Hand-over after the visit to the northern supply contractor

The customer is a service company that supplies mines and island stations without runways, and builds and maintains its own field equipment. It wants a large uncrewed tiltrotor cargo aircraft: it rises like a helicopter, then swings its rotors forward and cruises on its wing. They need 12 a year.

What they need:
- Payload 2,000 kg, in cases up to 600 mm wide and 900 mm high, loaded from the side and lashed down.
- Empty mass 3,350 kg and take-off mass 6,100 kg at most, so that 750 kg is left for fuel.
- Cruise at 450 km/h. Manoeuvres to 2.5 g, with a factor of 1.5 on strength.
- Ready to fly, it must stand in a shelter 20 m wide, 13 m long and 5.5 m high.
- If one engine fails, both rotors must stay driven.
- About 500 flying hours a year each, with the gearboxes opened no more than once a year.
- It stands outdoors in rain and dust. A small crew must be able to change a blade with hand tools.
- People on the ground must be able to stop it from either side. No broken lead may stop an engine in the air.

What it must fit:
- The turboshaft that they already overhaul: 1,100 kW at 5,980 rpm, 229 kg, with its jet pipe at the rear. It mounts by a front flange with eight M10 screws on a 226 mm circle, and has a side pad 702 mm behind that flange.
- Their 28 V DC ground supply and batteries.

We would build it in our own metalworking shop, which also cuts gears. We have no autoclave, and our lathe takes 1 m between centres.

# The design

## What the loads are

Strength is set at 2.5 × 1.5 = 3.75 g. At 6,100 kg each rotor lifts 29.9 kN. With a 3.75 m radius (44.2 m² of disc) the ideal hover power is 497 kW a rotor, or about 710 kW at a figure of merit of 0.7. One 1,100 kW engine a side covers that.

With the centre of mass at the masts, each main leg stands on 19 kN and the tail leg on 22 kN. I buy struts rated at 45 and 55 kN.

## Where the engines and shafts go

| Choice | Taken | Rejected, and why |
|---|---|---|
| Rotor radius | 3.75 m, masts 10.26 m apart | 4.3 m would fill the 20 m shelter, and lengthens the wing's bending arm by 0.55 m to save power that we have |
| What tilts | Rotor and its gearbox | The whole engine: its jet pipe would end 1.1 m above the ground in hover |
| Link between rotors | Shaft behind the rear spar | A shaft on the tilt axis would run 105 mm above the wing and need its own fairing |
| Fuselage skin | 1.2 mm aluminium, with stiffeners 175 mm apart on its flat flanks | Carbon sandwich is usually cured in an autoclave; bare sheet over a 700 mm flank would need 4.8 mm to buckle as late |

The span over the rotors is 17.76 m. In cruise the blade tips pass about 680 mm from the fuselage, but only about 140 mm from the sponson tips.

## From 5,980 rpm to 570

Two bevel pairs of 21:34 and a 4:1 planetary stage bring the mast to 570 rpm. The first pair turns the drive onto the tilt axis, so a splined quill carries it across the joint. Three equal spur gears drop it to the cross shaft. That shaft leaves on the rotor side of a sprag clutch, so either engine drives both rotors.

With one engine out it carries 550 kW at 3,690 rpm, or 1.42 kN m: 70 MPa in the plain 70 × 3 tube. The pin holes raise this locally, and their fatigue must be worked out.

At 18 kN m each planet pin takes 18 / 4 / 0.096 = 47 kN. The 190 kN roller set then has an L10 life of about 1,000 h, and about 4,000 h in hover.

The mast is two lengths because of the lathe. Three 20 mm pins join them: 22 kN m on six shear faces at 50 mm radius is 233 MPa.

## Moving the rotors and surfaces

| Axis | Needs | Has |
|---|---|---|
| Mast | 11.9 kN m in hover | 18 rated, 22 peak; 216 MPa in the mast's 92 mm necks at peak |
| Tilt, 95° | 15 kN m at 2.5 g, with 300 kg at the hub and 250 kg at 0.4 m; the drive's torque adds up to 2.8 | 21 rated, 30 peak; the shortest lever, 241 mm, asks 87 and 124 kN of a 90/125 kN ball screw |
| Collective | About 7 kN to hold three blades against their flattening moment: 3 × 0.25 kg m² × 59.7² / 2 / 0.19 m | 45 kN from three actuators |
| Inner flaperon | About 520 N m at cruise (hinge coefficient 0.2) | 700 N m |
| Elevator | About 430 N m | 700 N m |
| Rudder | About 160 N m | 150 N m: too little, so a stronger servo must be bought |

Each pylon turns in two 150 mm bearings on 50 mm ribs. Two hardened pins take the shear at each joint of a pylon rib and a spar; the screws only clamp.

## A wing that carries the fuselage

The wing has about 14 m² with its flaperons, so it needs a lift coefficient of 0.45 at 450 km/h.

In hover it is a beam hung from its tips. With about 1.1 t at each tip, the other 3.9 t gives ½ × 3,900 × 9.81 × 3.75 × 4.89 m = 350 kN m at the fuselage lugs. The weak place is the lower side in the middle: 350 / 0.262 m = 1,340 kN over 3,170 mm² of spar caps and centre skin, or 420 MPa. That calls for 7075-T6, and for a fatigue sum at the skin's 25 mm cable holes.

Ten moulded cells between the spars hold 810 litres, about 650 kg of fuel.

## Landing loads in a thin shell

A 220 × 200 × 5 box tube joins the main legs across the fuselage. Its stress through the bolt holes is 45 kN × 0.848 m / 255 cm³ = 150 MPa.

The 175 mm skin panels buckle in shear at about 16 MPa. The tail leg's 55 kN produces about that much in the boom. A main leg's 45 kN gives 31 MPa in a cabin flank, which will wrinkle and work as a tension field. The peel on its bonded stiffeners is still to be worked out; if it is too high, they need rivets.

## What each family is made of

| Family | Material | Process and what it asks |
|---|---|---|
| Fuselage, nacelle, tail and blade skins | 5052-H32 | Laser-cut, then stretch-formed or rolled; split to suit the machines |
| Most frames, ribs and stiffeners | 6061-T6 | Laser-cut flat; square edges, with paste adhesive in the wedges |
| Wing box skins | 7075-T6, 2.5 mm | Laser-cut and rolled to large radii |
| Wing spars and stringers | 7075-T6 | Sawn from extrusion; each spar in three bolted lengths |
| Pylon ribs, swashplates | 7075-T6 | Milled from plate; the fixed swashplates are turned first |
| Hubs, grips, blade spars | 7075-T6 | Turned; hubs and spars are then milled |
| Bevel cases, mast housings | A356 | Sand-cast and machined; one case pattern serves all four boxes |
| Gears but for the ring gears, gear shafts | 16MnCr5 | Turned, teeth cut, case-hardened, ground |
| Ring gears, masts, carriers, spindles | 42CrMo4 | Turned; ring gear teeth and mast splines are then cut |
| Firewalls, exhausts | Stainless 304 | Laser-cut; exhausts formed |
| Nose, tail and elbow caps | PA12 | Sintered; no moulds for 12 sets |
| Fuel cells | PA6 | Rotationally moulded |

Engines, clutches, bearings, gimbals, actuators, struts, wheels, pumps and avionics are bought.

## Two electrical lanes

Each flight actuator has two motors, one on each 28 V lane. The lanes run along opposite sides of the cabin roof, rise through the centre skin and follow the spars. Slack loops cross the tilt joints. Each pylon's two scavenge hoses rise behind the trunnion, so that tilting into cruise slackens them.

Each side has a stop button with a contact for each lane. A lane trips only with weight on the wheels, and its contactors latch, so a lost supply stops no engine in flight.

## Building it and opening it again

Frames go onto the keel beams and longerons first, then floor, racks, skins and legs. The tail and wing follow. Pylons are built on the bench and lowered into the wing-tip bays, then come engines, nacelles and rotors. Screwed covers reach the tail servos and tether points. A blade comes off with two M20 bolts.

## Check against the brief

The extra fuel cells, the lighter structure, the weather covers with their inlets and outlets, the stop buttons in the skin, the ground supply's socket, the stronger rudder servos, the blade platform with its hoist and the trimmed sponson tips named below aren't in the model that follows yet. All of them hold up its release.

| Target | Verdict |
|---|---|
| Payload 2,000 kg | To be tested, once the floor and the eight lashing eyes are worked out for 3.75 g; at full take-off mass it displaces fuel, see next line |
| Empty mass 3,350 kg | Missed: about 3,840 kg estimated. With full payload only 260 kg is left for fuel, not 750, and the cells hold only 650 kg. Two more cells of 64 litres must go under the cabin floor, since the wing has no free bay long enough, and 490 kg must come out, plus whatever these changes add; failing that, would the customer take 1,510 kg of payload at most, with 750 kg of fuel? |
| Cases 600 × 900 mm | Met in the doorway: 723 mm wide, 695 mm past a lashing eye on the deck behind it, 1,048 mm above the deck. Met under the open door too: at 80° its outer edge would hang about 865 mm above deck level and stop a tall case, so the hinge opens to 90°. There the edge hangs at 865 + 1,100 × sin 10° = 1,056 mm, and the lowest place, beside the hinge, at about 1,020 mm |
| Shelter 20 × 13 × 5.5 m | Met: 17.76 × 11.75 × 4.82 m, or 4.55 + 3.75 × sin 13° = 5.39 m high with a blade tipped up to the gimbal's limit |
| 450 km/h | To be tested, after sums for whirl flutter and drag: 2,200 kW / 125 m/s gives 17.6 kN less the rotors' losses. Full rudder there needs stronger servos, and the open engine bays add drag |
| 2.5 g × 1.5 | To be tested: bonded wing joints and blade fatigue decide it |
| Both rotors driven on one engine | The shaft joins them, subject to its pin holes, but 1,100 kW cannot hover 6,100 kg, which needs about 1,420 kW. Take-off and landing need a path over ground clear of people, worked out for landing or flying on with one engine |
| Gearboxes opened once in 500 h | To be tested; planet bearings reach about 1,000 h each at full torque, but the four in a box together only 300 to 400 h. Their life over a real flight needs a sum, and under 500 h they must be larger |
| Rain and dust | Missed: the openings in the nose, round the legs and in the outboard sides of the engine bays have no covers yet. They need sealed ones, with larger air inlets for the engines and an outlet for each oil cooler, which blows outboard. The stop buttons behind the nose hatches must then move out to the skin, and be sealed too |
| Blade change by hand | To be tested: two M20 bolts free the blade, but its 40 kg or so must be handled 4.5 m above the ground. Each aircraft must come with a platform with guard rails and a hand-wound hoist to hold it |
| Ground stop, safe in the air | To be tested on the first aircraft; the circuit is laid out for it |
| Engine flange and pad | Met: eight M10 screws on 226 mm, and the pad 897 − 195 = 702 mm behind |
| Own shop, 12 a year | Met for the 1 m lathe: the longest turned piece is 990 mm. Nothing needs an autoclave. The hours for 12 a year aren't worked out yet |
| 28 V ground supply and batteries | Missed: the voltage suits both, but there is no socket yet for the ground supply. One that fits their plug must feed a power unit through a contactor |

The mass is the price of metal shells, and the first thing to work on. Next come the missing covers, the 140 mm at the sponsons, which a drooping wing tip will reduce, and the cross shaft's first whirl, estimated at 5,400 rpm and still to be measured. The wing's droop and the rotors' flapping at 2.5 g must be worked out, and the sponson tips trimmed to stay clear.

design.py (build123d, millimetres) builds the pieces and their assembly, and ends with product, the parts list, where each made piece names the folder of its shop programs. Its other words: bodies: what moves as one, the first standing still; joins: how the copies of a body hold; joints: a tree, each at 0 in the pose drawn; stops: copies that meet at the end of a range; loops: pins that close a linkage; couples: gears, screws, belts and cables; cables: drawn only; order: each copy with the way it comes from, and how far; show: about six seconds of the product at work; yearly: how many are made in a year; spec: the ratings, loads, sizes and flows of such a product; drives: what moves each axis; tools: tool points with their payload; balances: it walks, flies, swims or balances; tolerances: datums, sizes and fits that matter, by piece. Part 1 of 9:

FILE: design.py
"""X runs aft from the nose, y to the aircraft's right, z up from the wheels. Copy 1 of a pair is on the left.
In a nacelle, u is measured outboard from the mast."""

import functools
import math

from build123d import *
from build123d import Shell as Hull


LEFT, RIGHT = SIDES = (-1, 1)
BOND, THIN_BOND = 0.15, 0.05  # bond lines: between parallel faces, and at the corner of a frame under a tapering skin
SEAM = 1  # half the gap between two skin panels
SKIN = 1.2

# Fuselage: x, half width, keel, crown, height of the widest line, fullness above and below it
FUSELAGE = [(150, 185, 800, 1110, 915, 2.3, 2.3), (300, 290, 740, 1265, 945, 2.3, 2.6), (600, 440, 680, 1530, 1010, 2.3, 3), (1150, 630, 642, 1880, 1110, 2.4, 3.5),
            (1700, 760, 632, 2105, 1195, 2.6, 3.9), (2250, 845, 630, 2225, 1265, 2.7, 4.1), (2900, 880, 630, 2275, 1300, 2.8, 4.2), (6600, 880, 630, 2275, 1300, 2.8, 4.2),
            (7300, 870, 635, 2240, 1320, 2.8, 4.1), (7700, 850, 670, 2205, 1355, 2.8, 4), (8400, 785, 795, 2140, 1450, 2.8, 3.7), (9700, 615, 1045, 2010, 1630, 2.7, 3.1),
            (10600, 470, 1225, 1895, 1630, 2.6, 2.8), (11250, 345, 1380, 1835, 1630, 2.4, 2.5), (11550, 255, 1470, 1800, 1630, 2.3, 2.3)]
NOSE_X, COCKPIT_X, CABIN_X, BOOM_X, CONE_X, TAIL_X = 150, 600, 2900, 6600, 9700, 11550  # where the shells meet
NOSE_TIP = [(0, 16, 892, 920, 905), (8, 42, 874, 945, 906), (30, 84, 851, 986, 907), (80, 135, 825, 1043, 910), (NOSE_X + SEAM - BOND, 185, 800, 1110, 915)]
TAIL_TIP = [(TAIL_X - SEAM + BOND, 255, 1470, 1800, 1630), (11630, 218, 1500, 1783, 1635), (11690, 168, 1538, 1758, 1642), (11730, 104, 1585, 1722, 1650), (11748, 30, 1632, 1674, 1653)]
PRINT_WALL, NOSE_SKIRT = 3, 20
BELLY_SEAM = [(COCKPIT_X, 850), (1700, 805), (CABIN_X, 800), (BOOM_X, 800), (7400, 880), (8200, 1110), (9000, 1430), (CONE_X, 1625)]
ROOF_SEAM = [(COCKPIT_X, 1440), (1320, 1860), (2050, 2055), (2450, 2050), (CABIN_X, 2000), (BOOM_X, 2000), (8400, 1950), (CONE_X, 1890)]
HUMP = [(CABIN_X, 0), (3050, 8), (3400, 95), (3800, 230), (4150, 345), (4650, 400), (5200, 345), (5650, 225), (6150, 75), (6480, 6), (BOOM_X, 0)]  # wing fairing above the roof
HUMP_FLAT, HUMP_FOOT = 340, 735  # its half widths
WINDOW = [(1365, 1530, 25), (2010, 1530, 25), (2000, 1985, 25), (1700, 1910, 900), (1365, 1780, 25)]
NOSE_HATCH = [(760, 1020, 30), (1280, 1020, 30), (1280, 1750, 25), (1020, 1625, 900), (760, 1465, 25)]
GEAR_BAY = [(2240, 840, 20), (2850, 840, 20), (2850, 1265, 20), (2240, 1265, 20)]
DOOR_X, DOOR_Z, DOOR_GAP, DOOR_R = (3600, 4323), (800, 1930), 4, 80  # cargo door in the right side, down to the belly's seam; two frames are its jambs
DOOR_LATCHES_X, DOOR_LATCHES_Z = (3700, 4140), (990, 1340, 1690)
LATCH_SLOT, BOLT_D, BOLT_DEPTH, BOLT_THROW, BOLT_TIPS_X = (90, 22), 10, 22, 20, (3583, 4340)  # each latch shoots a bolt through the door's rib into a frame
DOOR_RIB, DOOR_RIBS_X, DOOR_RIB_Z, DOOR_RAILS_Z, LINTELS_Z = (6, 42), (3620, 4297), (835, 1890), (860, 1165, 1515, 1865), (760, 1952)
TAIL_BAY = [(7780, -130, 30), (8350, -130, 30), (8350, 130, 30), (7780, 130, 30)]

# Frames and floor
FRAME_T, SEAM_T, HEAVY_T, FRAME_DEPTH, WING_ARCH = 3, 6, 8, 85, 65  # an arch is how much deeper a frame is at its top
BAND = 90  # the width of the straps under the joints between nose, cabin, boom and cone
STOCK_PLAY = 1.2  # a tube lies against two sides of its hole; the other two leave room for its tolerance, and paste adhesive fills them
STRAP_HALF, MOUSE_HOLE = 20, 56  # the straps under the long seams, and their way through the frames
FLOOR_Z, FLOOR_T, FLOOR_HALF = 840, 2, 700  # FLOOR_Z: the frames' sills
FLOOR_STRINGER, FLOOR_STRINGERS_Y, FLOOR_X = (40, 40, 2), [s * y for s in SIDES for y in (110, 330, 505, 675)], (CABIN_X - 8, BOOM_X + 8)
DECK_Z, TIE_DOWN_Y, TIE_STUD = FLOOR_Z + FLOOR_STRINGER[1] + 2 * BOND, 505, 62
TIE_FITTING, TIE_SCREWS_Z = (30, 30, 115), (798, 770, 742)  # each lashing eye is screwed into a fitting that is bolted to a frame's web
KEEL_Y, KEEL_Z, KEEL = 330, 760, (50, 100, 3)  # box tube: width, height, wall
DRAG_WEB_Y, DRAG_WEB_T, DRAG_WEB_X = 308, 4, (3200, 6300)  # two webs take the rotors' thrust and the wing's drag into the roof
LONGERON, LONGERON_Z, LONGERON_END = (30, 30, 2), 2205, 20  # each end stands so far through its frame
LONGERON_Y = DRAG_WEB_Y + DRAG_WEB_T / 2 + BOND + LONGERON[0] / 2
BEAM_X = (2030, 7330)  # keel beams from, to
DUCTS_Y, DUCT_D = (150, 200, 250), 40  # in the crown of each frame: harnesses, tilt motors, generator feeders
RACK_X, COCKPIT_FRAME_X, BOOM_FRAMES_X, TAIL_GEAR_FRAME_X = 1320, 2050, (7300, 8950), 8110
CABIN_FRAMES_X = (3590, 5750)
CROWN_DEPTH = 36
# They cut the flat sides into panels 175 wide, which buckle in shear at 17 MPa and more: the tail strut's 55 kN
STIFFENER_T, STIFFENER_DEPTH = 3, 30
SIDE_LEVELS = [(1000 + 175 * k, 1220 + 140 * k) for k in range(5)]  # along the cabin, and at the tail gear's frame
BELLY_STIFFENERS_Y, ROOF_STIFFENERS_Y = (140, 420), (110, 290)
BULKHEAD_X, BOOM_END_X, TAIL_RING_X = COCKPIT_X + SEAM, CONE_X - SEAM - FRAME_T, TAIL_X - SEAM - SEAM_T
NOSE_FRAME_X, CONE_FRAME_X = BULKHEAD_X - SEAM_T, BOOM_END_X + FRAME_T

# Wing: corners of the aerofoil (x, z, radius), from the upper trailing edge round the nose
AEROFOIL = [(5190, 2625), (4730, 2730, 900), (4420, 2728, 600), (4120, 2635, 80), (4120, 2497, 80), (4420, 2412, 600), (4730, 2415, 1500), (5130, 2460)]
WING_SKIN, NOSE_SKIN, NOSE_SEAM_X, WING_HALF, BELLY_GAP_Y = 2.5, 1.5, 4300, 4834, 330
FRONT_WEB_X, REAR_WEB_X, SPAR_WEB, SPAR_FLANGE, SPAR_CAP, OUTER_CAP = 4330, 4930, 8, 55, 16, 10
SPLICE_AT, SPLICE, SPLICE_BOLTS = (2350, 2560), (790, 220, 20), [(s * y, z) for s in SIDES for y in (45, 150, 255, 360) for z in (-70, 70)]  # each spar is three lengths
RIB_T, FIRST_RIB, RIB_STEP = 3, 340, 804
RIBS_Y = [FIRST_RIB + k * RIB_STEP for k in range(6)]
# Stringers, straps over the skins' joints and a skin under the middle close the wing box from tip to tip, for 350 kN m at 3.75 g
STRINGER, STRINGERS_X, STRINGER_HALF = (30, 30, 2), range(4450, 4811, 120), RIBS_Y[3] + 20
LOWER_STRINGER, LOWER_STRINGERS_X, LOWER_STRINGER_ENDS = (25, 20, 1.5), (4600, 4750), (BELLY_GAP_Y, RIBS_Y[4] + 20)  # on the ground the nacelles' weight compresses the lower skin
WING_STRAP, TOP_JOINTS_Y, BOTTOM_JOINT_Y = 120, (-WING_HALF / 2, 0, WING_HALF / 2), (WING_HALF + BELLY_GAP_Y) / 2
CENTRE_HALF, CENTRE_TURN, RISERS_X, RISERS_Y, RISER_D = 450, 14, 4580, range(40, 260, 36), 25  # the risers take the cables up into the wing
TANKS_Y, TANK = [y + RIB_STEP / 2 for y in RIBS_Y[:-1]], (500, 780, 224, 45, 3)  # chord, span, depth, corner, wall: 810 litres in all
TANK_AT, FUEL_AT = (4630, 2559), (4630, 2495)
VENT_Y, VENT_PIPE = 4560, 20  # each wing's cells breathe through a float valve at the level of their lids, whose pipe falls through the lower skin, far from the engine bay
HAND_HOLE, LID_D, LID_HALF, CRADLE_T, CRADLE_Y, CRADLE_PLAY = 130, 170, 40, 20, 320, 2  # a cell has one opening, in its top, and lies on two foam cradles
TANK_LINES, TANK_LINES_Z = [(19, -19), (12, 4), (7, 22)], 2695  # transfer hose, vent and lead: diameter, and place on the lids
WING_DUCTS_Y, WING_DUCT_Z, NOSE_DUCT = (150, 195, 105, 65), 2560, (4215, 2566)  # in the spars: both lanes, both feeders
DUCT_HOLE, REAR_DUCT_Z = 25, 2490  # the rear harnesses leave through bushes, and pass 49 under the cross shaft
LUG_HALF, LUG_TOP, LUG_BOLTS = 300, 2650, [(y, z) for y in (-240, 240) for z in (2520, 2600)]
FLAP_HINGE, FLAP_NOSE, FLAP_CHORD, FLAP_SET, FLAP_SKIN = (5240, 2542), 68, 330, 7, 1.2  # FLAP_SET: its chord's droop at rest
HINGE_RIBS_Y, HANGER_RIB_Y, HINGE_RIB_T = (790, 3300, 4700), 1900, 20
FLAP_GAP, FLAP_RIB_T, FLAP_ROD, FLAP_ROD_WALL, FLAP_TRAVEL, FLAP_DROOP = 5, 10, 20, 2, (-10, 55), 40  # the outer pair hangs by FLAP_DROOP in the hover
HORN_ARM, HORN_ANGLE, HORN_T, SERVO_LUG = 120, 60, 15, (4860, 2365)
SERVO_GAP, RAM_FORK = 45, 35  # a servo's eye stands between two ribs, and its ram is forked round the horn

# Pylons and nacelles
MAST_Y, TILT_X, TILT_Z = 5130, 4635, 2870
WALL_U, WALL_T = 295, 1  # the stainless wall between the engine and the pylon
# x, inboard and outboard half widths from the wall, half height
NACELLE = [(3975, 300, 430, 160), (4060, 380, 590, 275), (4200, 470, 735, 375), (4400, 530, 825, 448), (4750, 560, 855, 480), (4990, 560, 855, 474), (5480, 530, 850, 412), (6110, 430, 810, 295)]
NACELLE_N = 3.2
INTAKE_X, COWL_X, BAY_FRAME_X, BAY_BACK_X, ENGINE_FRAME_X, FIREWALL_X, SLOT_X = 3975, 4400, 4740, 4990, 5480, 6110, 6790
INTAKE = [(3932, 130, 42), (3940, 250, 90), (3955, 345, 128), (INTAKE_X + SEAM - BOND, 431, 161)]
STRIP_U = 680  # the fixed cowl strips reach so far outboard
LAND = 64  # the width of the lands on the rail and on two frames, where the side panels seat
EXHAUST_SKIN, SLOT_U, SLOT_HALF, SLOT_HEIGHT = 0.6, 630, 380, 115
RAIL_T, FIREWALL_T, WALL_DUCT, OIL_DUCT = 20, 1.2, (4215, 2550), (4600, 3090)
REAR_FRAME_X, PIPE_HOLE, PIPE_SEAL, RAIL_SCREW_U = 6020, 360, (343, 392, 5), 1091  # the cowls end free over the hot firewall, and the jet pipe grows in a floating ring
BOTTLE_AT, BOTTLE, BOTTLE_SCREWS, BOTTLE_NOZZLE = (5720, 2700), (130, 280), (-70, 70), 18  # the fire bottle, on the cold side of the wall
FUEL_UNIT_BOLTS, FUEL_UNIT_FOOT = [(-75, z) for z in (-40, 40)], 17
# Each engine hangs by a link, beside its centre of mass, from the tail of the outer pylon rib, and is free to grow aft: 8.5 kN at 3.75 g
MOUNT_X, MOUNT_LINK, MOUNT_T, MOUNT_PIN = 5532, 140, 20, (20, 16, 22)  # the pin: shoulder, thread and its length
VENTS_X, VENT_Z, VENT_D = (5340, 5610, 5900), 110, 80
COWL_PORT, COWL_PORT_D = (4340, 380), 80  # it lets air in at the top of the nose cowl; its twin drains the bottom
LIGHT_AT, LIGHT = (1115, 2700), (40, 110)  # the position light in each lower engine bay: u and z; diameter and length

# Sponsons: y, leading edge, trailing edge, thickness
SPONSON, SPONSON_Z = [(700, 1490, 3470, 380), (1590, 1930, 3190, 290)], 1150
CAP_RISE, CAP_RIM, CAP_SPANS = 0.4, 6, [(1931, 2529.5), (2530.5, 3130)]  # the rounded tip: its height over half its thickness, and its bonded rim. It is two lengths for the printer
SPONSON_BEAMS_X, SPONSON_RIB_Y, GEAR_FRAME_T, GEAR_Y = (2400, 2630), 1000, 10, 1470
GEAR_FRAMES_X, SPONSON_BOLTS = (SPONSON_BEAMS_X[0] - GEAR_FRAME_T, SPONSON_BEAMS_X[1] + GEAR_FRAME_T), [(812, z) for z in (1085, 1150, 1215)]
GEAR_BOX, GEAR_BOX_HALF = (220, 200, 5), 1340  # the 7075 box tube that carries the legs' bending across the fuselage: 143 MPa at the struts' 45 kN, and no buckle under 62 kN
MAIN_WHEEL, MAIN_TYRE = (2520, 1660, 265), (530, 170)
TAIL_LEG_X, TAIL_WHEEL, TAIL_TYRE = 8250, (8290, 135, 195), (390, 130)

# Tail
TAIL_Z, TAIL_LE, TAIL_TE, TAIL_THICK, TAIL_SKIN = 1630, 10100, 11240, 0.12, 1.2
ELBOW_Y, ELBOW_R, ELBOW_ANGLE, ELBOW_SPLIT, ELBOW_FORK = 2110, 200, 74, 10670, 7
FIN_SPAN, FIN_LE, FIN_TE = 1560, 10915, 11590  # at the tip
TAIL_SPARS_X, TAIL_SPAR_T, TAIL_SPAR_RISE = (10450, 10850), 8, (480, 1150)
TAIL_SPLICE_T, TAIL_SPLICE_HALVES, BAR_BORE = 10, (1400, 640), 24  # the splices carry the tailplane's bending through the cone
TAIL_FRAMES_X = [x - TAIL_SPLICE_T - HEAVY_T for x in TAIL_SPARS_X]
TAIL_SPAR_BOLTS, TAIL_SPLICE_BOLTS = [(s * y, TAIL_Z) for s in SIDES for y in (70, 130, 270, 330)], [[(s * y, TAIL_Z) for s in SIDES for y in row] for row in ((630, 860, 1260), (500, 610))]
TAIL_RIBS_Y, TAIL_RIB_T = (660, 1460, 2030), 4
# A strap joins both skins inside each leading edge, and ribs tie the nose to the spar behind it
NOSE_STRAP_U, NOSE_STRAP_Y, NOSE_STRAP_S, NOSE_RIB_T = 0.16, (560, ELBOW_Y - 2), (2, FIN_SPAN - 5), 3
ROOT_NOSE_RIBS_Y, TAIL_NOSE_RIBS_Y, FIN_RIBS_S = (690, 1030, 1370), (1700, 2030), (240, 495, 830, 1190)
SURFACE_NOSE, SURFACE_CHORD, SURFACE_SKIN, SURFACE_RIB_T = 27, 262, 1, 6
TORQUE_BAR, TAIL_HINGE_T, TAIL_HINGE_SCREWS, MIDDLE_HINGE_Y = (8, 36, 40, 7), 12, (-19, 19), 36  # straight splines ISO 14: number, root, outside, width
ELEVATOR_X, ELEVATOR_Y, COVE = TAIL_TE - SURFACE_CHORD, (462, 2086), 36
RUDDER_S, SURFACE_GAP, SURFACE_TRAVEL = (230, 1460), 2, 22  # RUDDER_S: along its hinge line
# Hatches: the corners of each opening. A cover laps it, lies in sealant and is screwed down.
HATCH_LAP, HATCH_SEAL, HATCH_PILOT, HATCH_CLEAR, HATCH_PITCH = 22, 0.1, 3.2, 4.5, 190
FIN_HATCH = [(560, 10620), (1240, 10890), (1180, 11075), (500, 10922)]  # span, x
SERVO_HATCH = [(60, -102), (305, -102), (305, -62), (180, -62), (180, 38), (60, 38)]  # along and across the rudder's hinge line
CONE_HATCH = [(10495, -150), (10795, -150), (10795, 150), (10495, 150)]  # under the elevator's servo
TETHER_HATCHES = [[(x, 1390), (x + 110, 1390), (x + 110, 1680), (x, 1680)] for x in (2965, 7170)]  # in the right side; they stand beside the frames that the tethers are made fast to

# Blades: radius, chord, thickness, twist about the mean pitch
BLADE = [(930, 480, 116, 12), (1350, 462, 84, 7), (2200, 385, 54, -1), (3000, 300, 38, -7), (3750, 215, 28, -12)]
BLADE_PITCH, PITCH_AXIS, CONING, BLADE_AZIMUTH, BLADE_SKIN = 16, 0.28, 2, 179, 1
HUB_Z = 1680  # above the tilt axis

# Drive. Engine 5,980 rpm -> bevel 21:34 -> quill and cross shaft 3,690 rpm -> bevel 21:34 -> planetary 4:1 -> mast 570 rpm.
# A turned piece is a table of (diameter, z), counter-clockwise round its half section. A hole is (mouth, direction, diameter, depth, kind).
UP, DOWN = (0, 0, 1), (0, 0, -1)
PITCH = {3: 0.5, 6: 1, 8: 1.25, 10: 1.5, 12: 1.75, 16: 2, 20: 2.5}
CLEAR = {3: 3.4, 6: 6.6, 8: 9, 10: 11, 12: 13.5, 16: 17.5, 20: 21}
GRIP, TIGHT, FITTED = 0.02, 0.04, 16.25  # interference of an inner ring (k6) and of an outer one (N7); the jig-drilled hole of an M16 bolt in shear
# Bolts in shear have a plain, ground shank through their grip and only a short thread: diameter, length, grip
SHEAR_BOLTS = {"Blade bolt": (20, 120, 90), "Lug bolt": (20, 110, 80), "Pivot bolt": (20, 170, 140), "Splice bolt": (16, 50, 28), "Wing bolt": (16, 40, 16), "Tail bolt": (12, 45, 26), "Tail splice bolt": (12, 35, 18),
               "Servo pin": (12, 100, 80), "Elevator pin": (12, 95, 75), "Horn pin": (12, 55, 35), "Torque link pin": (16, 135, 110), "Knee bolt": (16, 85, 60)}
BEVEL_MODULE, PINION_TEETH, WHEEL_TEETH, BEVEL_FACE, BEVEL_PRESSURE, BEVEL_PLAY = 8, 21, 34, 46, 22.5, 0.6
PLANET_MODULE, SUN_TEETH, PLANET_TEETH, RING_TEETH, PLANETS = 4, 24, 24, 72, 4
SPUR_MODULE, SPUR_TEETH, SPUR_FACE, TRAIN_ANGLE = 5, 48, 30, math.degrees(math.atan2(-3, 4))
BACKLASH, SPLINE_PLAY = 0.25, 0.06
SPLINE_MODULE, HUB_SPLINE, QUILL_SPLINE, MAST_SPLINE = 2, 28, 23, 49  # numbers of teeth
SPUR_STEP = SPUR_MODULE * SPUR_TEETH
ORBIT = PLANET_MODULE * (SUN_TEETH + PLANET_TEETH)  # the planets' pitch circle
CASE_BOTTOM, CASE_TOP, PORT, PLATE_TOP, RING_TOP, HOUSING_FLANGE, HOUSING_TOP = -140, 150, 175, 172, 250, 268, 690
STACK_D, STACK_BOLTS, PORT_BOLTS, SLEEVE_BOLTS, SUMP_BOLTS = 356, (12, 330, 15), (8, 226, 22.5), (6, 214, 30), (4, 104, 45)  # count, pitch circle, first angle
STACK_DOWELS, STACK_DOWEL, OIL_PORT_Z, OIL_HOSE, NECK_Z = (6, 330, 0), (12, 70), -96, 10, 145
SHORT_DOWEL, TRANSFER_DOWEL, TRANSFER_DOWELS, COVER_DOWELS, BLOCK_DOWELS_X = (12, 40), (12, 50), (3, 330, 0), [(0, 150), (2 * SPUR_STEP + 100, -100)], 120
DOWEL_DEPTH, SHIM = 21, 0.5  # laminated shims are peeled to set each bevel pair's mesh and its taper bearing
GALLERY, JET_HOSE, PLATE_JETS_R, PLATE_DRAINS, HOUSING_JETS_Z, MESH_JET = 12, 8, (63, ORBIT / 2, 135), (6, 240, 0), (400, 620), (84, 135)  # the mesh's jet: radius, azimuth
# Every outlet is a nozzle: 31 mm2 a side hold 40 l/min at 4.4 bar and 21 m/s. The planetary stage gets 19 l/min, each bevel mesh 5.8, each spur mesh 2.3, each pair of pinion bearings 1.5 and each mast bearing 1
PLANET_NOZZLE, BEVEL_NOZZLE, SPUR_NOZZLE, PINION_NOZZLE, MAST_NOZZLE = 2.5, 2.4, 1.5, 1.2, 1
PINION_SEAL, PINION_SEAL_Z, SHAFT_SEAL, SEAL_RING_Z, SEAL_DRAIN = (85, 110, 12), 256, (50, 72, 8), (250, 270), (22, 58)  # a drain groove: width, radius of its middle
PUMP_DOGS, PUMP_DOG = (2, 28, 0), (8, 12)  # the quill's outer end drives the oil pump and the cooler's fan
PORT_FLANGE, TILT_BEARING_U, BLOCK_U, BLOCK_T, BLOCK_FOOT, BLOCK_BOLTS_X = 195, 250, 245, 50, 140, 178
PLANET_Z, CARRIER_Z, THRUST_Z, TOP_BEARING_Z = 182, 244, 320, 663
# The mast is two lengths for the lathe: a ground spigot is shrunk into its socket, and three hardened pins take 22 kN m at 240 MPa of shear
MAST_JOINT_Z, SPIGOT_D, SPIGOT_LENGTH, SOCKET_D, MAST_PIN, MAST_PINS = 1236, 100, 150, 126, (20, 120), [(1116, 0), (1158, 90), (1200, 0)]  # a pin: height, azimuth
MAST_SEAL, MAST_SEAL_Z = (130, 160, 12), HOUSING_TOP + 2
TRANSFER_T, TRANSFER_POCKET, TRANSFER_RECESS = 45, 20, (110, 228, 37)  # the recess round each bearing's boss: from and to diameter, depth
TRANSFER_Z = PLATE_TOP + TRANSFER_T  # its joint face, from the bevel apex
ENGINE_U = WALL_U + WALL_T + TRANSFER_T + TRANSFER_Z
TRANSFER_BOLTS = [(x, y) for x in (215, 320, 425) for y in (-139, 139)]
MOUNT_DOWELS, MOUNT_DOWEL = [(150, -125), (380, 110)], (20, 40)  # with six bolts they fix the transfer case to the outer pylon rib
COVER_BOLTS = [(-75, 130), (-150, 0), (-75, -130), (2 * SPUR_STEP + 142, 0)]
CROSS_X, CROSS_Z = TILT_X + 2 * SPUR_STEP * 4 / 5, TILT_Z - 2 * SPUR_STEP * 3 / 5
CROSS_TUBE, COUPLING_HUB = (70, 3), (12, 60)  # hub: from, to
COUPLINGS_Y = (HINGE_RIBS_Y[0] + 135, HINGE_RIBS_Y[1] + 135, MAST_Y + ENGINE_U - 360)  # each stands beside a bearing, so that the shaft runs under its first whirl speed
TUBE_SEAT, SHAFT_PIN, SHAFT_PINS = CROSS_TUBE[0] + 2 * BOND, (12, 90), [(32, 0), (48, 90)]  # hubs and sleeves are bonded on the drawn tube; a hub's pins: place, azimuth
SHAFT_SLEEVE = [(TUBE_SEAT, -20), (75 + GRIP, -20), (75 + GRIP, 10), (82, 10), (82, 20), (TUBE_SEAT, 20)]
BRAKE_Y, BRAKE_RIB_Y, BUFFER_X = 500, 420, 4430
LOWER_END = [(0, -152), (50, -152), (50, -139), (47.6, -139), (47.6, -134), (50 + GRIP, -134), (50 + GRIP, 80), (59.6, 80), (59.6, 129), (50, 129), (50, NECK_Z), (60 + GRIP, NECK_Z), (60 + GRIP, 168), (70, 168)]
SUN_SHAFT = [*LOWER_END, (70, PLANET_Z - 2), (104, PLANET_Z - 2), (104, 243), (0, 243)]
QUILL = [*LOWER_END, (70, 197), (50, 197), (50, 212), (59.6, 212), (59.6, 236), (50 + GRIP, 236), (50 + GRIP, 260), (40.8, 260), (40.8, 277), (49.6, 277), (49.6, 323), (0, 323)]
IDLER_SHAFT = [(0, 180), (50 + GRIP, 180), (50 + GRIP, 198), (59.6, 198), (59.6, 236), (50 + GRIP, 236), (50 + GRIP, 254), (0, 254)]
CROSS_STUB = [*IDLER_SHAFT[:6], (50 + GRIP, 288), (40, 288), (40, 304), (49.6, 304), (49.6, 348), (0, 348)]
SPACER = [(50.4, -120), (60, -120), (60, 75 - SHIM), (50.4, 75 - SHIM)]
SPUR_GEAR = [(52.4, -20), (66, -20), (66, -19), (80, -19), (80, -15), (250, -15), (250, 15), (80, 15), (80, 19), (66, 19), (66, 20), (52.4, 20)]
SPUR_WINDOWS, SPUR_WEB = ([(16, 170, 0), (8, 110, 11.25)], 25), (80, 205, 18)  # the web between hub and rim: from and to diameter, thickness
# The planets run on two rows of 15 rollers 10 x 27, C 190 kN: at 1,710 rpm L10 is 4,300 h in hover and 1,000 h at rated torque. A cage holds the pins' lower ends
PLANET_ROLLERS, CAGE_Z, CAGE_WINDOW, CAGE_SEAT, CAGE_SCREW_Z = (45, 65, 62), (PLATE_TOP + 1.5, PLANET_Z - 0.5), 110, 40, 218
PLANET = [(PLANET_ROLLERS[1], 0), (104, 0), (104, 61.5), (PLANET_ROLLERS[1], 61.5)]
PLANET_CAGE = [(136, CAGE_Z[0]), (262, CAGE_Z[0]), (262, CARRIER_Z), (192, CARRIER_Z), (192, CAGE_Z[1]), (136, CAGE_Z[1])]
PLANET_PIN = [(0, CAGE_Z[0]), (CAGE_SEAT - GRIP, CAGE_Z[0]), (CAGE_SEAT - GRIP, CAGE_Z[1]), (PLANET_ROLLERS[0], CAGE_Z[1]), (PLANET_ROLLERS[0], CARRIER_Z), (44.08, CARRIER_Z), (44.08, 273), (0, 273)]
RING_GEAR = [(280.4, PLATE_TOP), (STACK_D, PLATE_TOP), (STACK_D, RING_TOP), (280.4, RING_TOP)]
CARRIER = [(116, CARRIER_Z), (262, CARRIER_Z), (262, 274), (146, 274), (132, 290), (132, THRUST_Z), (94.4, THRUST_Z), (94.4, 262), (116, 262)]
BEARING_PLATE = [(95 - TIGHT, CASE_TOP), (STACK_D, CASE_TOP), (STACK_D, PLATE_TOP), (86, PLATE_TOP), (86, 168 + SHIM), (95 - TIGHT, 168 + SHIM)]
CARTRIDGE = [(125 - TIGHT, 150), (189.9, 150), (189.9, PORT + SHIM), (256, PORT + SHIM), (256, PORT_FLANGE), (165, PORT_FLANGE), (165, TILT_BEARING_U), (150 + GRIP, TILT_BEARING_U), (150 + GRIP, 290),
             (PINION_SEAL[1], 290), (PINION_SEAL[1], PINION_SEAL_Z - 1), (116, PINION_SEAL_Z - 1), (116, SEAL_RING_Z[0]), (125 - TIGHT, SEAL_RING_Z[0])]
SEAL_RING = [(70 - GRIP, SEAL_RING_Z[0]), (PINION_SEAL[0], SEAL_RING_Z[0]), (PINION_SEAL[0], SEAL_RING_Z[1]), (70 - GRIP, SEAL_RING_Z[1])]
MAST_HOUSING = [(280, RING_TOP), (STACK_D, RING_TOP), (STACK_D, HOUSING_FLANGE), (304, HOUSING_FLANGE), (302, 292), (214, 345), (208, 392), (196, 420), (194, 636), (240, 664), (240, HOUSING_TOP),
                (165 - TIGHT, HOUSING_TOP), (165 - TIGHT, TOP_BEARING_Z), (152, TOP_BEARING_Z), (152, 655), (176, 630), (176, 410), (166, 392), (166, 376), (180 - TIGHT, 376), (180 - TIGHT, 318), (190, 318), (280, 280)]
LOWER_MAST = [(70, 246), (85, 246), (85, 259), (82, 259), (82, 264), (101.6, 264), (101.6, 303), (92, 303), (92, THRUST_Z), (120 + GRIP, THRUST_Z), (120 + GRIP, 376), (119.6, 376),
              (119.6, TOP_BEARING_Z), (120 + GRIP, TOP_BEARING_Z), (120 + GRIP, HOUSING_TOP), (MAST_SEAL[0], HOUSING_TOP), (MAST_SEAL[0], 708), (114, 722), (114, 1050), (SOCKET_D, 1075), (SOCKET_D, MAST_JOINT_Z),
              (SPIGOT_D, MAST_JOINT_Z), (SPIGOT_D, MAST_JOINT_Z - SPIGOT_LENGTH - 2), (70, MAST_JOINT_Z - SPIGOT_LENGTH - 2)]
MAST_SPACER = [(122, 376), (130, 376), (130, TOP_BEARING_Z), (122, TOP_BEARING_Z)]
SUMP_CAP = [(0, -160), (84, -160), (84, -146), (120, -146), (120, CASE_BOTTOM), (79.9, CASE_BOTTOM), (79.9, -136), (72, -136), (72, -155), (0, -155)]
COLLAR_Z, GIMBAL_FOOT, MAST_NUT_Z, MAST_TOP = 1480, 1604, 1750, 1788
UPPER_MAST = [(70, MAST_JOINT_Z - SPIGOT_LENGTH), (SPIGOT_D + 0.07, MAST_JOINT_Z - SPIGOT_LENGTH), (SPIGOT_D + 0.07, MAST_JOINT_Z), (112, MAST_JOINT_Z), (112, COLLAR_Z),
              (104.08, COLLAR_Z), (104.08, COLLAR_Z + 32), (103.6, COLLAR_Z + 32), (103.6, GIMBAL_FOOT), (92, GIMBAL_FOOT), (92, 1620), (101.6, 1620), (101.6, 1746),
              (82, 1746), (82, 1752), (85, 1752), (85, MAST_TOP), (70, MAST_TOP)]
SLEEVE_FLANGE = 705
GUIDE_SLEEVE = [(MAST_SEAL[1], HOUSING_TOP), (240, HOUSING_TOP), (240, SLEEVE_FLANGE), (176, SLEEVE_FLANGE), (176, 800), (149.9, 900), (149.9, 1300), (130, 1300), (130, 730), (152, 715),
                (152, MAST_SEAL_Z + MAST_SEAL[2]), (MAST_SEAL[1], MAST_SEAL_Z + MAST_SEAL[2])]
# Bearings: type, bore, outside, width, grams
BEARINGS = {"Foot bearing": ("cylindrical roller bearing NUP1010", 50, 80, 16, 290), "Spur bearing": ("ball bearing 6010-2Z", 50, 80, 16, 260), "Neck bearing": ("taper roller bearing 32012X", 60, 95, 23, 590),
            "Hanger bearing": ("ball bearing 6015-2Z", 75, 115, 20, 640), "Tilt bearing": ("sealed ball bearing 16030", 150, 225, 24, 3150), "Mast bearing": ("cylindrical roller bearing NCF2924, 305 kN static", 120, 165, 27, 1730),
            "Pinion bearing": ("matched pair of taper roller bearings 32214 with oil-fed spacers", 70, 125, 100, 4400), "Pitch bearing": ("sealed stack of angular contact bearings", 70, 110, 120, 3300),
            "Thrust bearing": ("duplex angular contact bearing 7024", 120, 180, 56, 4400), "Swash bearing": ("sealed four-point bearing", 260, 320, 28, 4800)}
LOCK_NUTS = {40: (58, 9, 1.5), 50: (70, 11, 1.5), 70: (92, 12, 2), 85: (110, 16, 2)}  # DIN 981: outside, height, pitch
SPINDLE_NUT = (92, 22, 2)
FOOT_Z, PITCH_BEARING_R, GRIP_NEEDLES = -136, 330, (85, 105, 25)
SEAT_D = {name: outside - TIGHT for name, (_, _, outside, _, _) in BEARINGS.items()}

# Pylon controls
CONTROL_R, CONTROL_AZIMUTHS, ROD_BALL, ROD_REACH, ROD_FREE = 240, (60, 180, 300), 22, 54, 34  # rod end: its ball's width; centre to the stud's end, and to the rod
# The tilt lug takes 87 kN at rated torque in cruise and 124 kN at peak; its gusset spreads them over a quarter of the ring, at 130 and 190 MPa
PYLON_RING_T, LUG_X, LUG_T, LUG_NECK, RAM_HALF = 64, 283, 40, 244, 40
ACTUATOR_CASE, ACTUATOR_CASE_Z, ACTUATOR_MOTOR = 124, (195, 285), (105, 104, 95)  # each actuator's gear case stands clear over the nacelle's wall: width, heights; its motor: offset, diameter, length
BALL_PIN, BALL_SOCKET, BALL_THREAD = 16, 11, 30  # a ball's bolt: its plain shank stands in a reamed socket and takes the bending off the M12 thread
LUG_Z, BASE_Z, RING_SEAT_Z = (HOUSING_FLANGE + rise for rise in (25, 37, PYLON_RING_T))
TILT_PIVOT, TILT_RANGE, BEAM_U, BEAM_T, PIVOT_BORE = (5850, 2950), (-90, 5), 50, 20, 20.2
SWASH_Z, STAR_T, TURNING_Z, TURNING_T = 1185, 30, 1268, 34
RETAINER_T, RETAINERS = 6, [(224, 276, (8, 245, 0)), (304, 356, (8, 336, 0)), (206, 276, (8, 250, 22.5))]  # inner, outer and under the ball's race: bore, outside, screws
COLLECTIVE, CYCLIC, GIMBAL = (-185, 45), 10, 11
SCISSOR, SCISSOR_T, SCISSOR_R, SCISSOR_BALL_R, PIN_BORE = 285, 20, 150, 210, 12.1
SCISSOR_STOCK = 25  # rolled plate scatters by more than a scissor's end play, so its links are faced to width
HORN_ALONG, HORN_REACH, HORN_RISE = 102, 228, 20
HUB_FLAT, HUB_SIDE, HUB_HALF, SPINDLE_BOLTS = 157, 150, 75, (6, 120, 0)
GIMBAL_D, GIMBAL_HALF, GIMBAL_BOLTS = 230, 50, [(126, a + b) for a in (60, 180, 300) for b in (-20, 20)]
GIMBAL_DOWELS, GIMBAL_DOWEL, GIMBAL_FLANGE, GIMBAL_PLAY = (3, 264, 60), MOUNT_DOWEL, 10, 0.03
GRIP_ROOT, GRIP_END, GRIP_BOLTS, HORN_BOLTS = 220, 485, (10, 150, 18), (4, 122, 45)
BLADE_BOLTS_R, TONGUE, FORK_FLAT = (625, 715), 50, 45
SPINDLE_FLANGE, SPINDLE_END, SPINDLE_BORE = HUB_FLAT + 20, 473, 40
SPINDLE = [(0, HUB_FLAT), (156, HUB_FLAT), (156, SPINDLE_FLANGE), (85, SPINDLE_FLANGE), (85, 330), (70 + GRIP, 330), (70 + GRIP, 448), (67, 448), (67, 453), (70, 453), (70, SPINDLE_END), (0, SPINDLE_END)]
BLADE_GRIP = [(105 - TIGHT, GRIP_ROOT), (142, GRIP_ROOT), (142, 445), (180, 463), (180, GRIP_END), (110 - TIGHT, GRIP_END), (110 - TIGHT, 330), (96, 330), (96, 250), (105 - TIGHT, 250)]
BLADE_FORK = [(0, 476), (96, 476), (96, 450), (109.85, 450), (109.85, GRIP_END), (180, GRIP_END), (180, 507), (124, 507), (124, 760), (0, 760)]
FORK_SLOT_R, FORK_FLAT_R, FORK_CORNER = 558, 585, 11
BLADE_SPAR = [(0, 570), (96, 570), (96, 960), (60, 1300), (60, 1360), (0, 1360)]
SPAR_SHOULDER_R, BLADE_RIBS_R, BLADE_RIB_T = 775, (930, 1380, 3747), (8, 8, 3)
WEB_T, WEB_ROOT, WEB_DOWELS_R, WEB_DOWEL = 20, 976, (1040, 1200), (20, 70)  # the web and its pins carry the blade's pull of 180 kN into the spar
NOSE_BAR, REAR_WEB = (20, 0.045, 0.085), (3, 0.58, 0.58)  # thickness, and share of the chord at the mid rib and at the tip. With the web they close three cells, and the bar balances the blade on its pitch axis

# Landing gear
LEG_HEAD_Z, LEG_BOLTS, TORQUE_PINS_Z, TORQUE_X, STROKE = (1050, 1250), [(y, z) for y in (-40, 40) for z in (1085, 1215)], (980, 540), -85, (150, 120)
TORQUE_LINK_T, TORQUE_LUG, TORQUE_TINE, KNEE_LUG, TORQUE_BORE = 30, 70, 20, 30, 16.1  # forked links: they hold the offset wheel straight under braking
MAIN_AXLE = [(0, -72), (70, -72), (70, -60), (55.08, -60), (55.08, 60), (54.9, 60), (54.9, 262), (47.6, 262), (47.6, 266), (50, 266), (50, 280), (0, 280)]
TAIL_SHOULDER, BRAKE_PINS = 191, ((4, 84, 45), 16, 18)  # the pins take a wheel brake's torque into the leg
TAIL_AXLE_HALF = [(45.02, 40), (44.9, 40), (44.9, TAIL_SHOULDER), (37.6, TAIL_SHOULDER), (37.6, 194), (40, 194), (40, 204), (0, 204)]
TAIL_AXLE = [(d, -z) for d, z in TAIL_AXLE_HALF[::-1]] + TAIL_AXLE_HALF
TAIL_LEG_BOLTS, TAIL_HEAD_HALF, TAIL_HEAD_Z = [(y, z) for y in (-35, 35) for z in (880, 1020)], 55, (855, 1045)
TAIL_BEAM_BOLTS, TAIL_BEAM_TENON = [(x, 950) for x in (8160, 8280)], (928, 958)

# Equipment rack
SHELVES_Z, SHELF_HALF, SHELF_T = (930, 1135, 1340), 240, 2
BOARD, POST_HEIGHT, BOARD_HOLES = (100, 70, 1.6), 15, [(x, y) for x in (-44, 44) for y in (-29, 29)]
BOARD_PLUGS = [(x, y) for x in (-28, 28) for y in (-27, 27)] + [(0, -27)]  # both stop buttons, supply, output, weight on wheels
BOARD_AT = (440, 1430)  # one for each lane, behind the rack's frame
BOX_PLACES = [(x, y) for x in (760, 970, 1180) for y in (-120, 120)]
BOX_SCREWS = (-70, 70)
STOP_BUTTON_AT, STOP_BUTTON_D = (865, -17), 16  # in the flanges of the top shelf, behind the nose hatches
AERIALS_X, PROBE_AT, FEED_D = (1440, 3280, 9450), (670, 1200), 12
SATELLITE_AT = (2200, 75)
BOX_SOCKETS, POWER_SOCKETS = [(x, 55) for x in (-45, 45)], [(x, z) for x in (-69, -23, 23, 69) for z in (30, 78)]


def sin(a):
    return math.sin(math.radians(a))


def cos(a):
    return math.cos(math.radians(a))


def polar(r, a):
    return r * cos(a), r * sin(a)


def circle_of(count, d, first=0):
    return [polar(d / 2, first + k * 360 / count) for k in range(count)]


def between(a, b, steps):
    return [a + (b - a) * k / steps for k in range(steps + 1)]


def faired(rows, x):
    """The columns of rows at x, on a smooth curve that never overshoots them."""
    k = max(0, min(len(rows) - 2, sum(r[0] <= x for r in rows) - 1))
    rate = lambda i, c: (rows[i + 1][c] - rows[i][c]) / (rows[i + 1][0] - rows[i][0])

    def slope(i, c):
        p, q = rate(max(i - 1, 0), c), rate(min(i, len(rows) - 2), c)
        return 2 * p * q / (p + q) if p * q > 0 else 0

    h = rows[k + 1][0] - rows[k][0]
    t = (x - rows[k][0]) / h
    return [(1 + 2 * t) * (1 - t) ** 2 * rows[k][c] + t * (1 - t) ** 2 * h * slope(k, c) + t * t * (3 - 2 * t) * rows[k + 1][c] + t * t * (t - 1) * h * slope(k + 1, c) for c in range(1, len(rows[0]))]


def solve(f, value, a, b):
    """Where f, which only rises or only falls from a to b, has this value."""
    rises = f(b) > f(a)
    for _ in range(36):
        a, b = ((a + b) / 2, b) if (f((a + b) / 2) < value) == rises else (a, (a + b) / 2)
    return (a + b) / 2


# Sketches. A corner is (x, y) or (x, y, radius).
def corner(before, at, after):
    """Where a rounded corner's arc begins, passes and ends, and its turn in degrees, left positive."""
    a, p, b = (Vector(*q[:2]) for q in (before, at, after))
    into, out = (p - a).normalized(), (b - p).normalized()
    turn, r = math.atan2(into.cross(out).Z, into.dot(out)), at[2] if len(at) > 2 else 0
    reach = r * abs(math.tan(turn / 2))
    crown = p + (out - into).normalized() * r * (1 / math.cos(turn / 2) - 1) if reach else p
    return p - into * reach, crown, p + out * reach, math.degrees(turn)


def path(corners, closed=False):
    """Lines and arcs through corners."""
    count, ends = len(corners), [Vector(*corners[k][:2]) for k in (0, -1)]
    bends = [corner(corners[k - 1], corners[k], corners[(k + 1) % count]) for k in (range(count) if closed else range(1, count - 1))]
    here, edges = bends[-1][2] if closed else ends[0], []
    for start, crown, end, _ in bends:
        edges += [Edge.make_line(here, start)] if (start - here).length > 1e-4 else []
        edges += [Edge.make_three_point_arc(start, crown, end)] if (end - start).length > 1e-4 else []
        here = end
    return edges if closed else edges + [Edge.make_line(here, ends[1])]


def face_of(edges):
    face = Face(Wire(edges))
    return face if face.normal_at().Z > 0 else -face


def outline(corners):
    return face_of(path(corners, closed=True))


def closed_by(edges, *corners):
    """The face inside a run of edges and the corners that lead from its end back to its start."""
    return face_of(edges + path([tuple(edges[-1] @ 1)[:2], *corners, tuple(edges[0] @ 0)[:2]]))


def between_edges(first, second):
    """The face between two runs of edges, each of which ends opposite the other's start."""
    return face_of([*first, Edge.make_line(first[-1] @ 1, second[0] @ 0), *second, Edge.make_line(second[-1] @ 1, first[0] @ 0)])


def box_corners(x0, y0, x1, y1, r=0):
    return [(x0, y0, r), (x1, y0, r), (x1, y1, r), (x0, y1, r)]


def oblong(x0, y0, x1, y1, r=0):
    return outline(box_corners(x0, y0, x1, y1, r))


def disc(x, y, d):
    return Face(Wire.make_circle(d / 2, Plane((x, y, 0))))


def shifted(corners, d):
    """An open run of corners, moved d to its left."""
    out = []
    for k, p in enumerate(corners):
        ways = [(Vector(*b[:2]) - Vector(*a[:2])).normalized() for a, b in zip(corners[max(k - 1, 0):k + 1], corners[max(k - 1, 0) + 1:k + 2])]
        lefts = [Vector(-w.Y, w.X) for w in ways]
        q = Vector(*p[:2]) + (lefts[0] + lefts[-1]) * (d / (1 + lefts[0].dot(lefts[-1])))
        out.append((q.X, q.Y, p[2] - math.copysign(1, ways[0].cross(ways[-1]).Z) * d) if len(p) > 2 and p[2] else (q.X, q.Y))
    return out


def fold(corners, thickness):
    """The section of a bent sheet, which lies to the left of its corners."""
    back = shifted(corners, thickness)[::-1]
    return face_of(path(corners) + [Edge.make_line(corners[-1][:2], back[0][:2])] + path(back) + [Edge.make_line(back[-1][:2], corners[0][:2])])


def plate(shape, thickness, cuts=()):
    """A flat piece: a sketch less its cut-outs, from z = 0 up."""
    with BuildPart() as piece:
        with BuildSketch():
            add(shape)
            if cuts:
                add(list(cuts), mode=Mode.SUBTRACT)
        extrude(amount=thickness, dir=(0, 0, 1))
    return piece.part


def seen_from_side(shape, y0=-2000, y1=2000):
    """The prism along y of a sketch that is drawn in x and z."""
    return Solid.extrude(Plane.XZ.offset(-y0) * shape, (0, y1 - y0, 0))


def seen_from_above(shape, z0=-3000, z1=3000):
    return Solid.extrude(Pos(0, 0, z0) * shape, (0, 0, z1 - z0))


# Shells. A surface gives (y, z) for a station x and a place u round the section, running counter-clockwise.
def oval(half, high, fullness, angle):
    r = (abs(cos(angle)) ** fullness + abs(sin(angle)) ** fullness) ** (-1 / fullness)
    return half * r * cos(angle), high * r * sin(angle)


def inside(surface, depth):
    """The surface that lies depth under this one."""
    def under(x, u):
        (y, z), (y0, z0), (y1, z1), (ya, za), (yb, zb) = (surface(x + dx, u + du) for dx, du in ((0, 0), (0, -1e-3), (0, 1e-3), (-0.5, 0), (0.5, 0)))
        run = math.hypot(y1 - y0, z1 - z0)
        ny, nz = (z0 - z1) / run, (y1 - y0) / run
        step = depth * math.hypot(1, (yb - ya) * ny + (zb - za) * nz)
        return y + ny * step, z + nz * step
    return under if depth else surface


def curve(point, u0, u1, arcs):
    """A smooth run of edges along point(u)."""
    us, e = between(u0, u1, arcs), (u1 - u0) / arcs / 300
    knots = [(Vector(*point(u)), (Vector(*point(u + e)) - Vector(*point(u - e))) * 50) for u in us]
    return [Edge.make_bezier(a, a + da, b - db, b) for (a, da), (b, db) in zip(knots, knots[1:])]


def lofted(sections, bay=4):
    """A solid through the sections, lofted in bays of a few steps each."""
    if len(sections) <= bay + 1:
        return Solid.make_loft(sections)
    walls = [face for k in range(0, len(sections) - 1, bay) for face in Hull.make_loft(sections[k:k + bay + 1]).faces()]
    return Solid(Hull([Face(sections[0]), *walls, Face(sections[-1])]))


class Shell:
    """A formed skin: the part of a surface between two stations and two rims. rims(x, point) gives the rims' u."""

    def __init__(self, surface, x0, x1, steps, rims, arcs, wall=SKIN):
        self.surface, self.rims, self.arcs, self.wall = surface, rims, arcs, wall
        self.stations = [x0 + (x1 - x0) * (t - 0.07 * sin(360 * t)) for t in between(0, 1, steps)]  # closer at the ends

    def line(self, x, depth):
        surface = inside(self.surface, depth)
        return curve(lambda u: (x, *surface(x, u)), *self.rims(x, lambda u: surface(x, u)), self.arcs)

    def solid(self):
        sections = []
        for x in self.stations:
            outer, inner = self.line(x, 0), self.line(x, self.wall)
            sections.append(Wire([*outer, Edge.make_line(outer[-1] @ 1, inner[-1] @ 1), *inner[::-1], Edge.make_line(inner[0] @ 0, outer[0] @ 0)]))
        return lofted(sections)


def shell_piece(shell, cuts=()):
    with BuildPart() as piece:
        add(shell.solid(), clean=False)
        for cut in cuts:
            add(cut, mode=Mode.SUBTRACT, clean=False)
    return piece.part


def mirrored(part, about):
    with BuildPart() as piece:
        add(part.mirror(about), clean=False)
    return piece.part


def former(surface, x0, x1, depth, u0, u1, arcs):
    """The edge of a plate that stands between two stations, depth under a surface."""
    under = inside(surface, depth)
    middle, lean = (x0 + x1) / 2, (x1 - x0) / 2

    def point(u):
        (y, z), (ya, za), (yb, zb), (y0, z0), (y1, z1) = under(middle, u), under(x0, u), under(x1, u), under(middle, u - 1e-3), under(middle, u + 1e-3)
        run = math.hypot(y1 - y0, z1 - z0)
        ny, nz = (z0 - z1) / run, (y1 - y0) / run
        step = math.hypot(((yb - ya) * ny + (zb - za) * nz) / 2, lean / 100)
        return y + ny * step, z + nz * step
    return curve(point, u0, u1, arcs)


@functools.cache
def fuselage_sizes(x):
    return faired(FUSELAGE, x)


def fuselage(x, u):
    half, keel, crown, mid, above, below = fuselage_sizes(x)
    y, z = oval(half, crown - mid, above, u) if sin(u) > 0 else oval(half, mid - keel, below, u)
    return y, mid + z


def cone_waist(x, u):
    """The tail cone along its widest line, alike above and below it."""
    half, _, crown, mid, above, _ = fuselage_sizes(x)
    y, z = oval(half, crown - mid, above, u)
    return y, z + mid


def fairing(x, u):
    y, z = fuselage(x, u)
    t = min(1, max(0, (HUMP_FOOT - abs(y)) / (HUMP_FOOT - HUMP_FLAT)))
    return y, z + faired(HUMP, x)[0] * t ** 3 * (10 - 15 * t + 6 * t * t)


def nacelle(x, u):
    """About the tilt axis, y outboard from the mast."""
    inboard, outboard, high = faired(NACELLE, x)
    y, z = oval(outboard if cos(u) > 0 else inboard, high, NACELLE_N, u)
    return WALL_U + y, z


def exhaust(x, u):
    t = (x - FIREWALL_X) / (SLOT_X - FIREWALL_X)
    (y0, z0), (y1, z1) = inside(nacelle, SKIN + BOND)(FIREWALL_X, u), oval(SLOT_HALF, SLOT_HEIGHT, 4, u)
    return y0 + (SLOT_U + y1 - y0) * t, z0 + (z1 - z0) * t


def foil(nose, tail, thick, wall, u, tab=False):
    """A symmetric aerofoil: u runs from -1 at the tail over the top to 0 at the nose, and on to 1. With a tab, both skins end side by side."""
    s, t = abs(u), u * u
    half = 5 * thick * (0.2969 * s - 0.126 * t - 0.3516 * t ** 2 + 0.2843 * t ** 3 - 0.1036 * t ** 4) * (1 - tab * t ** 16) ** 2 + (wall + BOND) * t
    return nose + (tail - nose) * t, -math.copysign(half, u)


def sponson(y, u):
    return foil(*faired(SPONSON, y), SKIN, u)


def tailplane(y, u):
    return foil(TAIL_LE, TAIL_TE, TAIL_THICK * (TAIL_TE - TAIL_LE), TAIL_SKIN, u)


def fin(s, u):
    nose, tail = faired([(0, TAIL_LE, TAIL_TE), (FIN_SPAN, FIN_LE, FIN_TE)], s)
    return foil(nose, tail, TAIL_THICK * (tail - nose), TAIL_SKIN, u)

def blade(r, u):
    chord, thick, twist = faired(BLADE, r)
    y, z = foil(-PITCH_AXIS * chord, (1 - PITCH_AXIS) * chord, thick, BLADE_SKIN * 1.03 - BOND / 2, u, True)
    return y, z - y * math.tan(math.radians(twist))


def depth_of(surface, station, x, under, side=-1):
    """How far from its chord an aerofoil's inside lies at x."""
    point = inside(surface, under)
    return point(station, solve(lambda u: point(station, u)[0], x, 0.02 * side, side))[1]


def at_height(point, z, u0, u1):
    return solve(lambda u: point(u)[1], z, u0, u1)


def belly_rims(x, point):
    u = at_height(point, faired(BELLY_SEAM, x)[0] - SEAM, -90, 20)
    return -180 - u, u


def half_belly_rims(x, point):
    return at_breadth(point, SEAM, -100, -45), belly_rims(x, point)[1]


def side_rims(x, point):
    return at_height(point, faired(BELLY_SEAM, x)[0] + SEAM, -90, 20), at_height(point, faired(ROOF_SEAM, x)[0] - SEAM, 0, 90)


def roof_rims(x, point):
    u = at_height(point, faired(ROOF_SEAM, x)[0] + SEAM, 0, 90)
    return u, 180 - u


def strap_rims(seam, u0, u1):
    def rims(x, point):
        u = at_height(point, faired(seam, x)[0], u0, u1)
        reach = STRAP_HALF / math.dist(point(u - 0.5), point(u + 0.5))
        return u - reach, u + reach
    return rims


def middle_rims(u):
    """For a strap under a seam that keeps its place round the section."""
    def rims(x, point):
        reach = STRAP_HALF / math.dist(point(u - 0.5), point(u + 0.5))
        return u - reach, u + reach
    return rims


def upper_half(x, point):
    return 0.1, 179.9


def lower_half(x, point):
    return 180.1, 359.9


def foil_rims(side, tail, nose=lambda x: 3e-4):
    """From the seam at the nose to the station that tail(x) gives; side -1 is the upper skin."""
    return lambda x, point: sorted((side * nose(x), solve(lambda u: point(u)[0], tail(x), side * 0.5, side * 1.05)))


def at_breadth(point, y, u0, u1):
    return solve(lambda u: point(u)[0], y, u0, u1)


NOSE_TOP = Shell(fuselage, NOSE_X + SEAM, COCKPIT_X - SEAM, 12, upper_half, 20)
NOSE_CHIN = Shell(fuselage, NOSE_X + SEAM, COCKPIT_X - SEAM, 12, lower_half, 20)
FORE_BELLY, FORE_SIDE, FORE_ROOF = (Shell(fuselage, COCKPIT_X + SEAM, CABIN_X - SEAM, 32, rims, arcs) for rims, arcs in ((belly_rims, 24), (side_rims, 20), (roof_rims, 12)))
CABIN_BELLY, CABIN_SIDE = (Shell(fuselage, CABIN_X + SEAM, BOOM_X - SEAM, 1, rims, arcs) for rims, arcs in ((belly_rims, 40), (side_rims, 40)))
DOOR = Shell(fuselage, DOOR_X[0] + DOOR_GAP, DOOR_X[1] - DOOR_GAP, 1, lambda x, point: (at_height(point, DOOR_Z[0] + DOOR_GAP, -90, 0), at_height(point, DOOR_Z[1] - DOOR_GAP, 0, 90)), 8)
FAIRING = Shell(fairing, CABIN_X + SEAM, BOOM_X - SEAM, 66, lambda x, point: (at_height(point, faired(ROOF_SEAM, x)[0] + SEAM, 0, 45), at_breadth(point, SEAM, 45, 100)), 16)
BOOM_BELLY, BOOM_SIDE, BOOM_ROOF = (Shell(fuselage, BOOM_X + SEAM, CONE_X - SEAM, 40, rims, arcs) for rims, arcs in ((half_belly_rims, 12), (side_rims, 12), (roof_rims, 24)))
CONE_TOP, CONE_BOTTOM = (Shell(fuselage, CONE_X + SEAM, TAIL_X - SEAM, 20, rims, 41) for rims in (upper_half, lower_half))
SEAMS = [(BELLY_SEAM, -90, 20), (ROOF_SEAM, 0, 90)]
STRAP_SPANS = [(BULKHEAD_X + SEAM_T + BOND, CABIN_X - BAND / 2 - BOND, 64), (CABIN_X + BAND / 2 + BOND, BOOM_X - BAND / 2 - BOND, 1), (BOOM_X + BAND / 2 + BOND, CONE_X - BAND / 2 - BOND, 40)]
FORE_LOWER_STRAP, FORE_UPPER_STRAP, CABIN_LOWER_STRAP, CABIN_UPPER_STRAP, BOOM_LOWER_STRAP, BOOM_UPPER_STRAP = (
    Shell(inside(fuselage, SKIN + BOND), *span, strap_rims(*seam), 2) for span in STRAP_SPANS for seam in SEAMS)
UNDER_BAND = BOND + SKIN
UPPER_CABIN_BAND, LOWER_CABIN_BAND, UPPER_CONE_BAND, LOWER_CONE_BAND = (
    Shell(inside(fuselage, UNDER_BAND), x - BAND / 2, x + BAND / 2, 4, rims, 32) for x in (CABIN_X, CONE_X) for rims in (upper_half, lower_half))
NOSE_COWL = Shell(nacelle, INTAKE_X + SEAM, COWL_X + FRAME_T, 20, lambda x, point: (-89.9, 89.9), 20)
KEEL_STRAP_SPANS = [(STRAP_SPANS[2][0], TAIL_BAY[0][0] - 2 * STIFFENER_T - 1), (TAIL_BAY[1][0] + 2 * STIFFENER_T + 1, STRAP_SPANS[2][1])]
FORE_KEEL_STRAP, REAR_KEEL_STRAP = (Shell(inside(fuselage, UNDER_BAND), *span, 20, middle_rims(-90), 2) for span in KEEL_STRAP_SPANS)
FORE_CROWN_STRAP, REAR_CROWN_STRAP = (Shell(inside(fairing, UNDER_BAND), *span, 28, middle_rims(90), 2) for span in ((STRAP_SPANS[1][0], AEROFOIL[4][0] - 10), (AEROFOIL[0][0] + 10, STRAP_SPANS[1][1])))
CONE_STRAP = Shell(inside(cone_waist, UNDER_BAND), CONE_X + BAND / 2 + BOND, TAIL_SPARS_X[0] - 62, 8, middle_rims(0), 2)
TAILPLANE_NOSE = Shell(inside(tailplane, TAIL_SKIN + BOND), *NOSE_STRAP_Y, 1, lambda y, point: (-NOSE_STRAP_U, NOSE_STRAP_U), 16, TAIL_SKIN)
FIN_NOSE = Shell(inside(fin, TAIL_SKIN + BOND), *NOSE_STRAP_S, 1, lambda s, point: (-NOSE_STRAP_U, NOSE_STRAP_U), 16, TAIL_SKIN)
COWL_STRIP = Shell(nacelle, COWL_X + FRAME_T + 2 * SEAM, FIREWALL_X, 24, lambda x, point: (at_breadth(point, STRIP_U, 10, 90), 89.9), 6)
HOOPS_X = [(x + (FRAME_T - LAND) / 2, x + (FRAME_T + LAND) / 2) for x in (BAY_FRAME_X, ENGINE_FRAME_X)]
BAY_HOOP, ENGINE_HOOP = (Shell(nacelle, *span, 2, lambda x, point: [way * at_breadth(point, STRIP_U + 2 * SEAM, 10, 90) for way in (-1, 1)], 24) for span in HOOPS_X)
FRONT_LAND, REAR_LAND = (Shell(nacelle, x0 + 2 * SEAM, x1, 8, lambda x, point: [at_height(point, way * LAND / 2, -20, 20) for way in (-1, 1)], 2)
                         for x0, x1 in ((HOOPS_X[0][1], HOOPS_X[1][0] - 2 * SEAM), (HOOPS_X[1][1], FIREWALL_X)))
INBOARD_COWL = Shell(nacelle, BAY_BACK_X, FIREWALL_X, 12, lambda x, point: (90.2, 269.8), 60)
EXHAUST = Shell(exhaust, FIREWALL_X + BOND, SLOT_X, 1, upper_half, 96, EXHAUST_SKIN)
SPONSON_SKIN = Shell(sponson, SPONSON[0][0], SPONSON[1][0], 1, foil_rims(-1, lambda y: sponson(y, 1)[0]), 48)
TAILPLANE_SKIN = Shell(tailplane, 300, ELBOW_Y - BOND, 1, foil_rims(-1, lambda y: ELEVATOR_X - COVE), 32, TAIL_SKIN)
FIN_SKIN = Shell(fin, BOND, FIN_SPAN, 1, foil_rims(-1, lambda s: fin(s, 1)[0], lambda s: 0.002), 48, TAIL_SKIN)
BLADE_TOP, BLADE_BOTTOM = (Shell(blade, BLADE[0][0], BLADE[-1][0], 20, foil_rims(side, lambda r: blade(r, 1)[0], lambda r: 0.06 / faired(BLADE, r)[1]), 48, BLADE_SKIN) for side in (-1, 1))


def wing_line(x, upper, depth=0):
    """The height of the aerofoil at x, which lies on one of its straights."""
    line = shifted(AEROFOIL, depth)
    a, b = next((a, b) for a, b in (zip(line[:3], line[1:4]) if upper else zip(line[4:], line[5:])) if min(a[0], b[0]) <= x <= max(a[0], b[0]))
    return x, a[1] + (b[1] - a[1]) * (x - a[0]) / (b[0] - a[0])


WING_TOP = [*AEROFOIL[:3], wing_line(NOSE_SEAM_X + SEAM, True)]
WING_NOSE = shifted([wing_line(NOSE_SEAM_X - SEAM, True), *AEROFOIL[3:5], wing_line(NOSE_SEAM_X - SEAM, False)], WING_SKIN - NOSE_SKIN)
WING_BOTTOM = [wing_line(NOSE_SEAM_X + SEAM, False), *AEROFOIL[5:]]


def belly_between_frames():
    """The wing's underside, from CENTRE_TURN round its front bend to the rear frame."""
    *_, radius = AEROFOIL[5]
    end = corner(*AEROFOIL[4:7])[2]
    flat, reach = (Vector(*AEROFOIL[6][:2]) - end).normalized(), radius * math.tan(math.radians(CENTRE_TURN / 2))
    bend = end - flat * reach
    start = bend - flat.rotate(Axis.Z, -CENTRE_TURN) * (reach + 6)
    return [(start.X, start.Y), (bend.X, bend.Y, radius), AEROFOIL[6], wing_line(REAR_WEB_X - HEAVY_T - SEAM, False)]
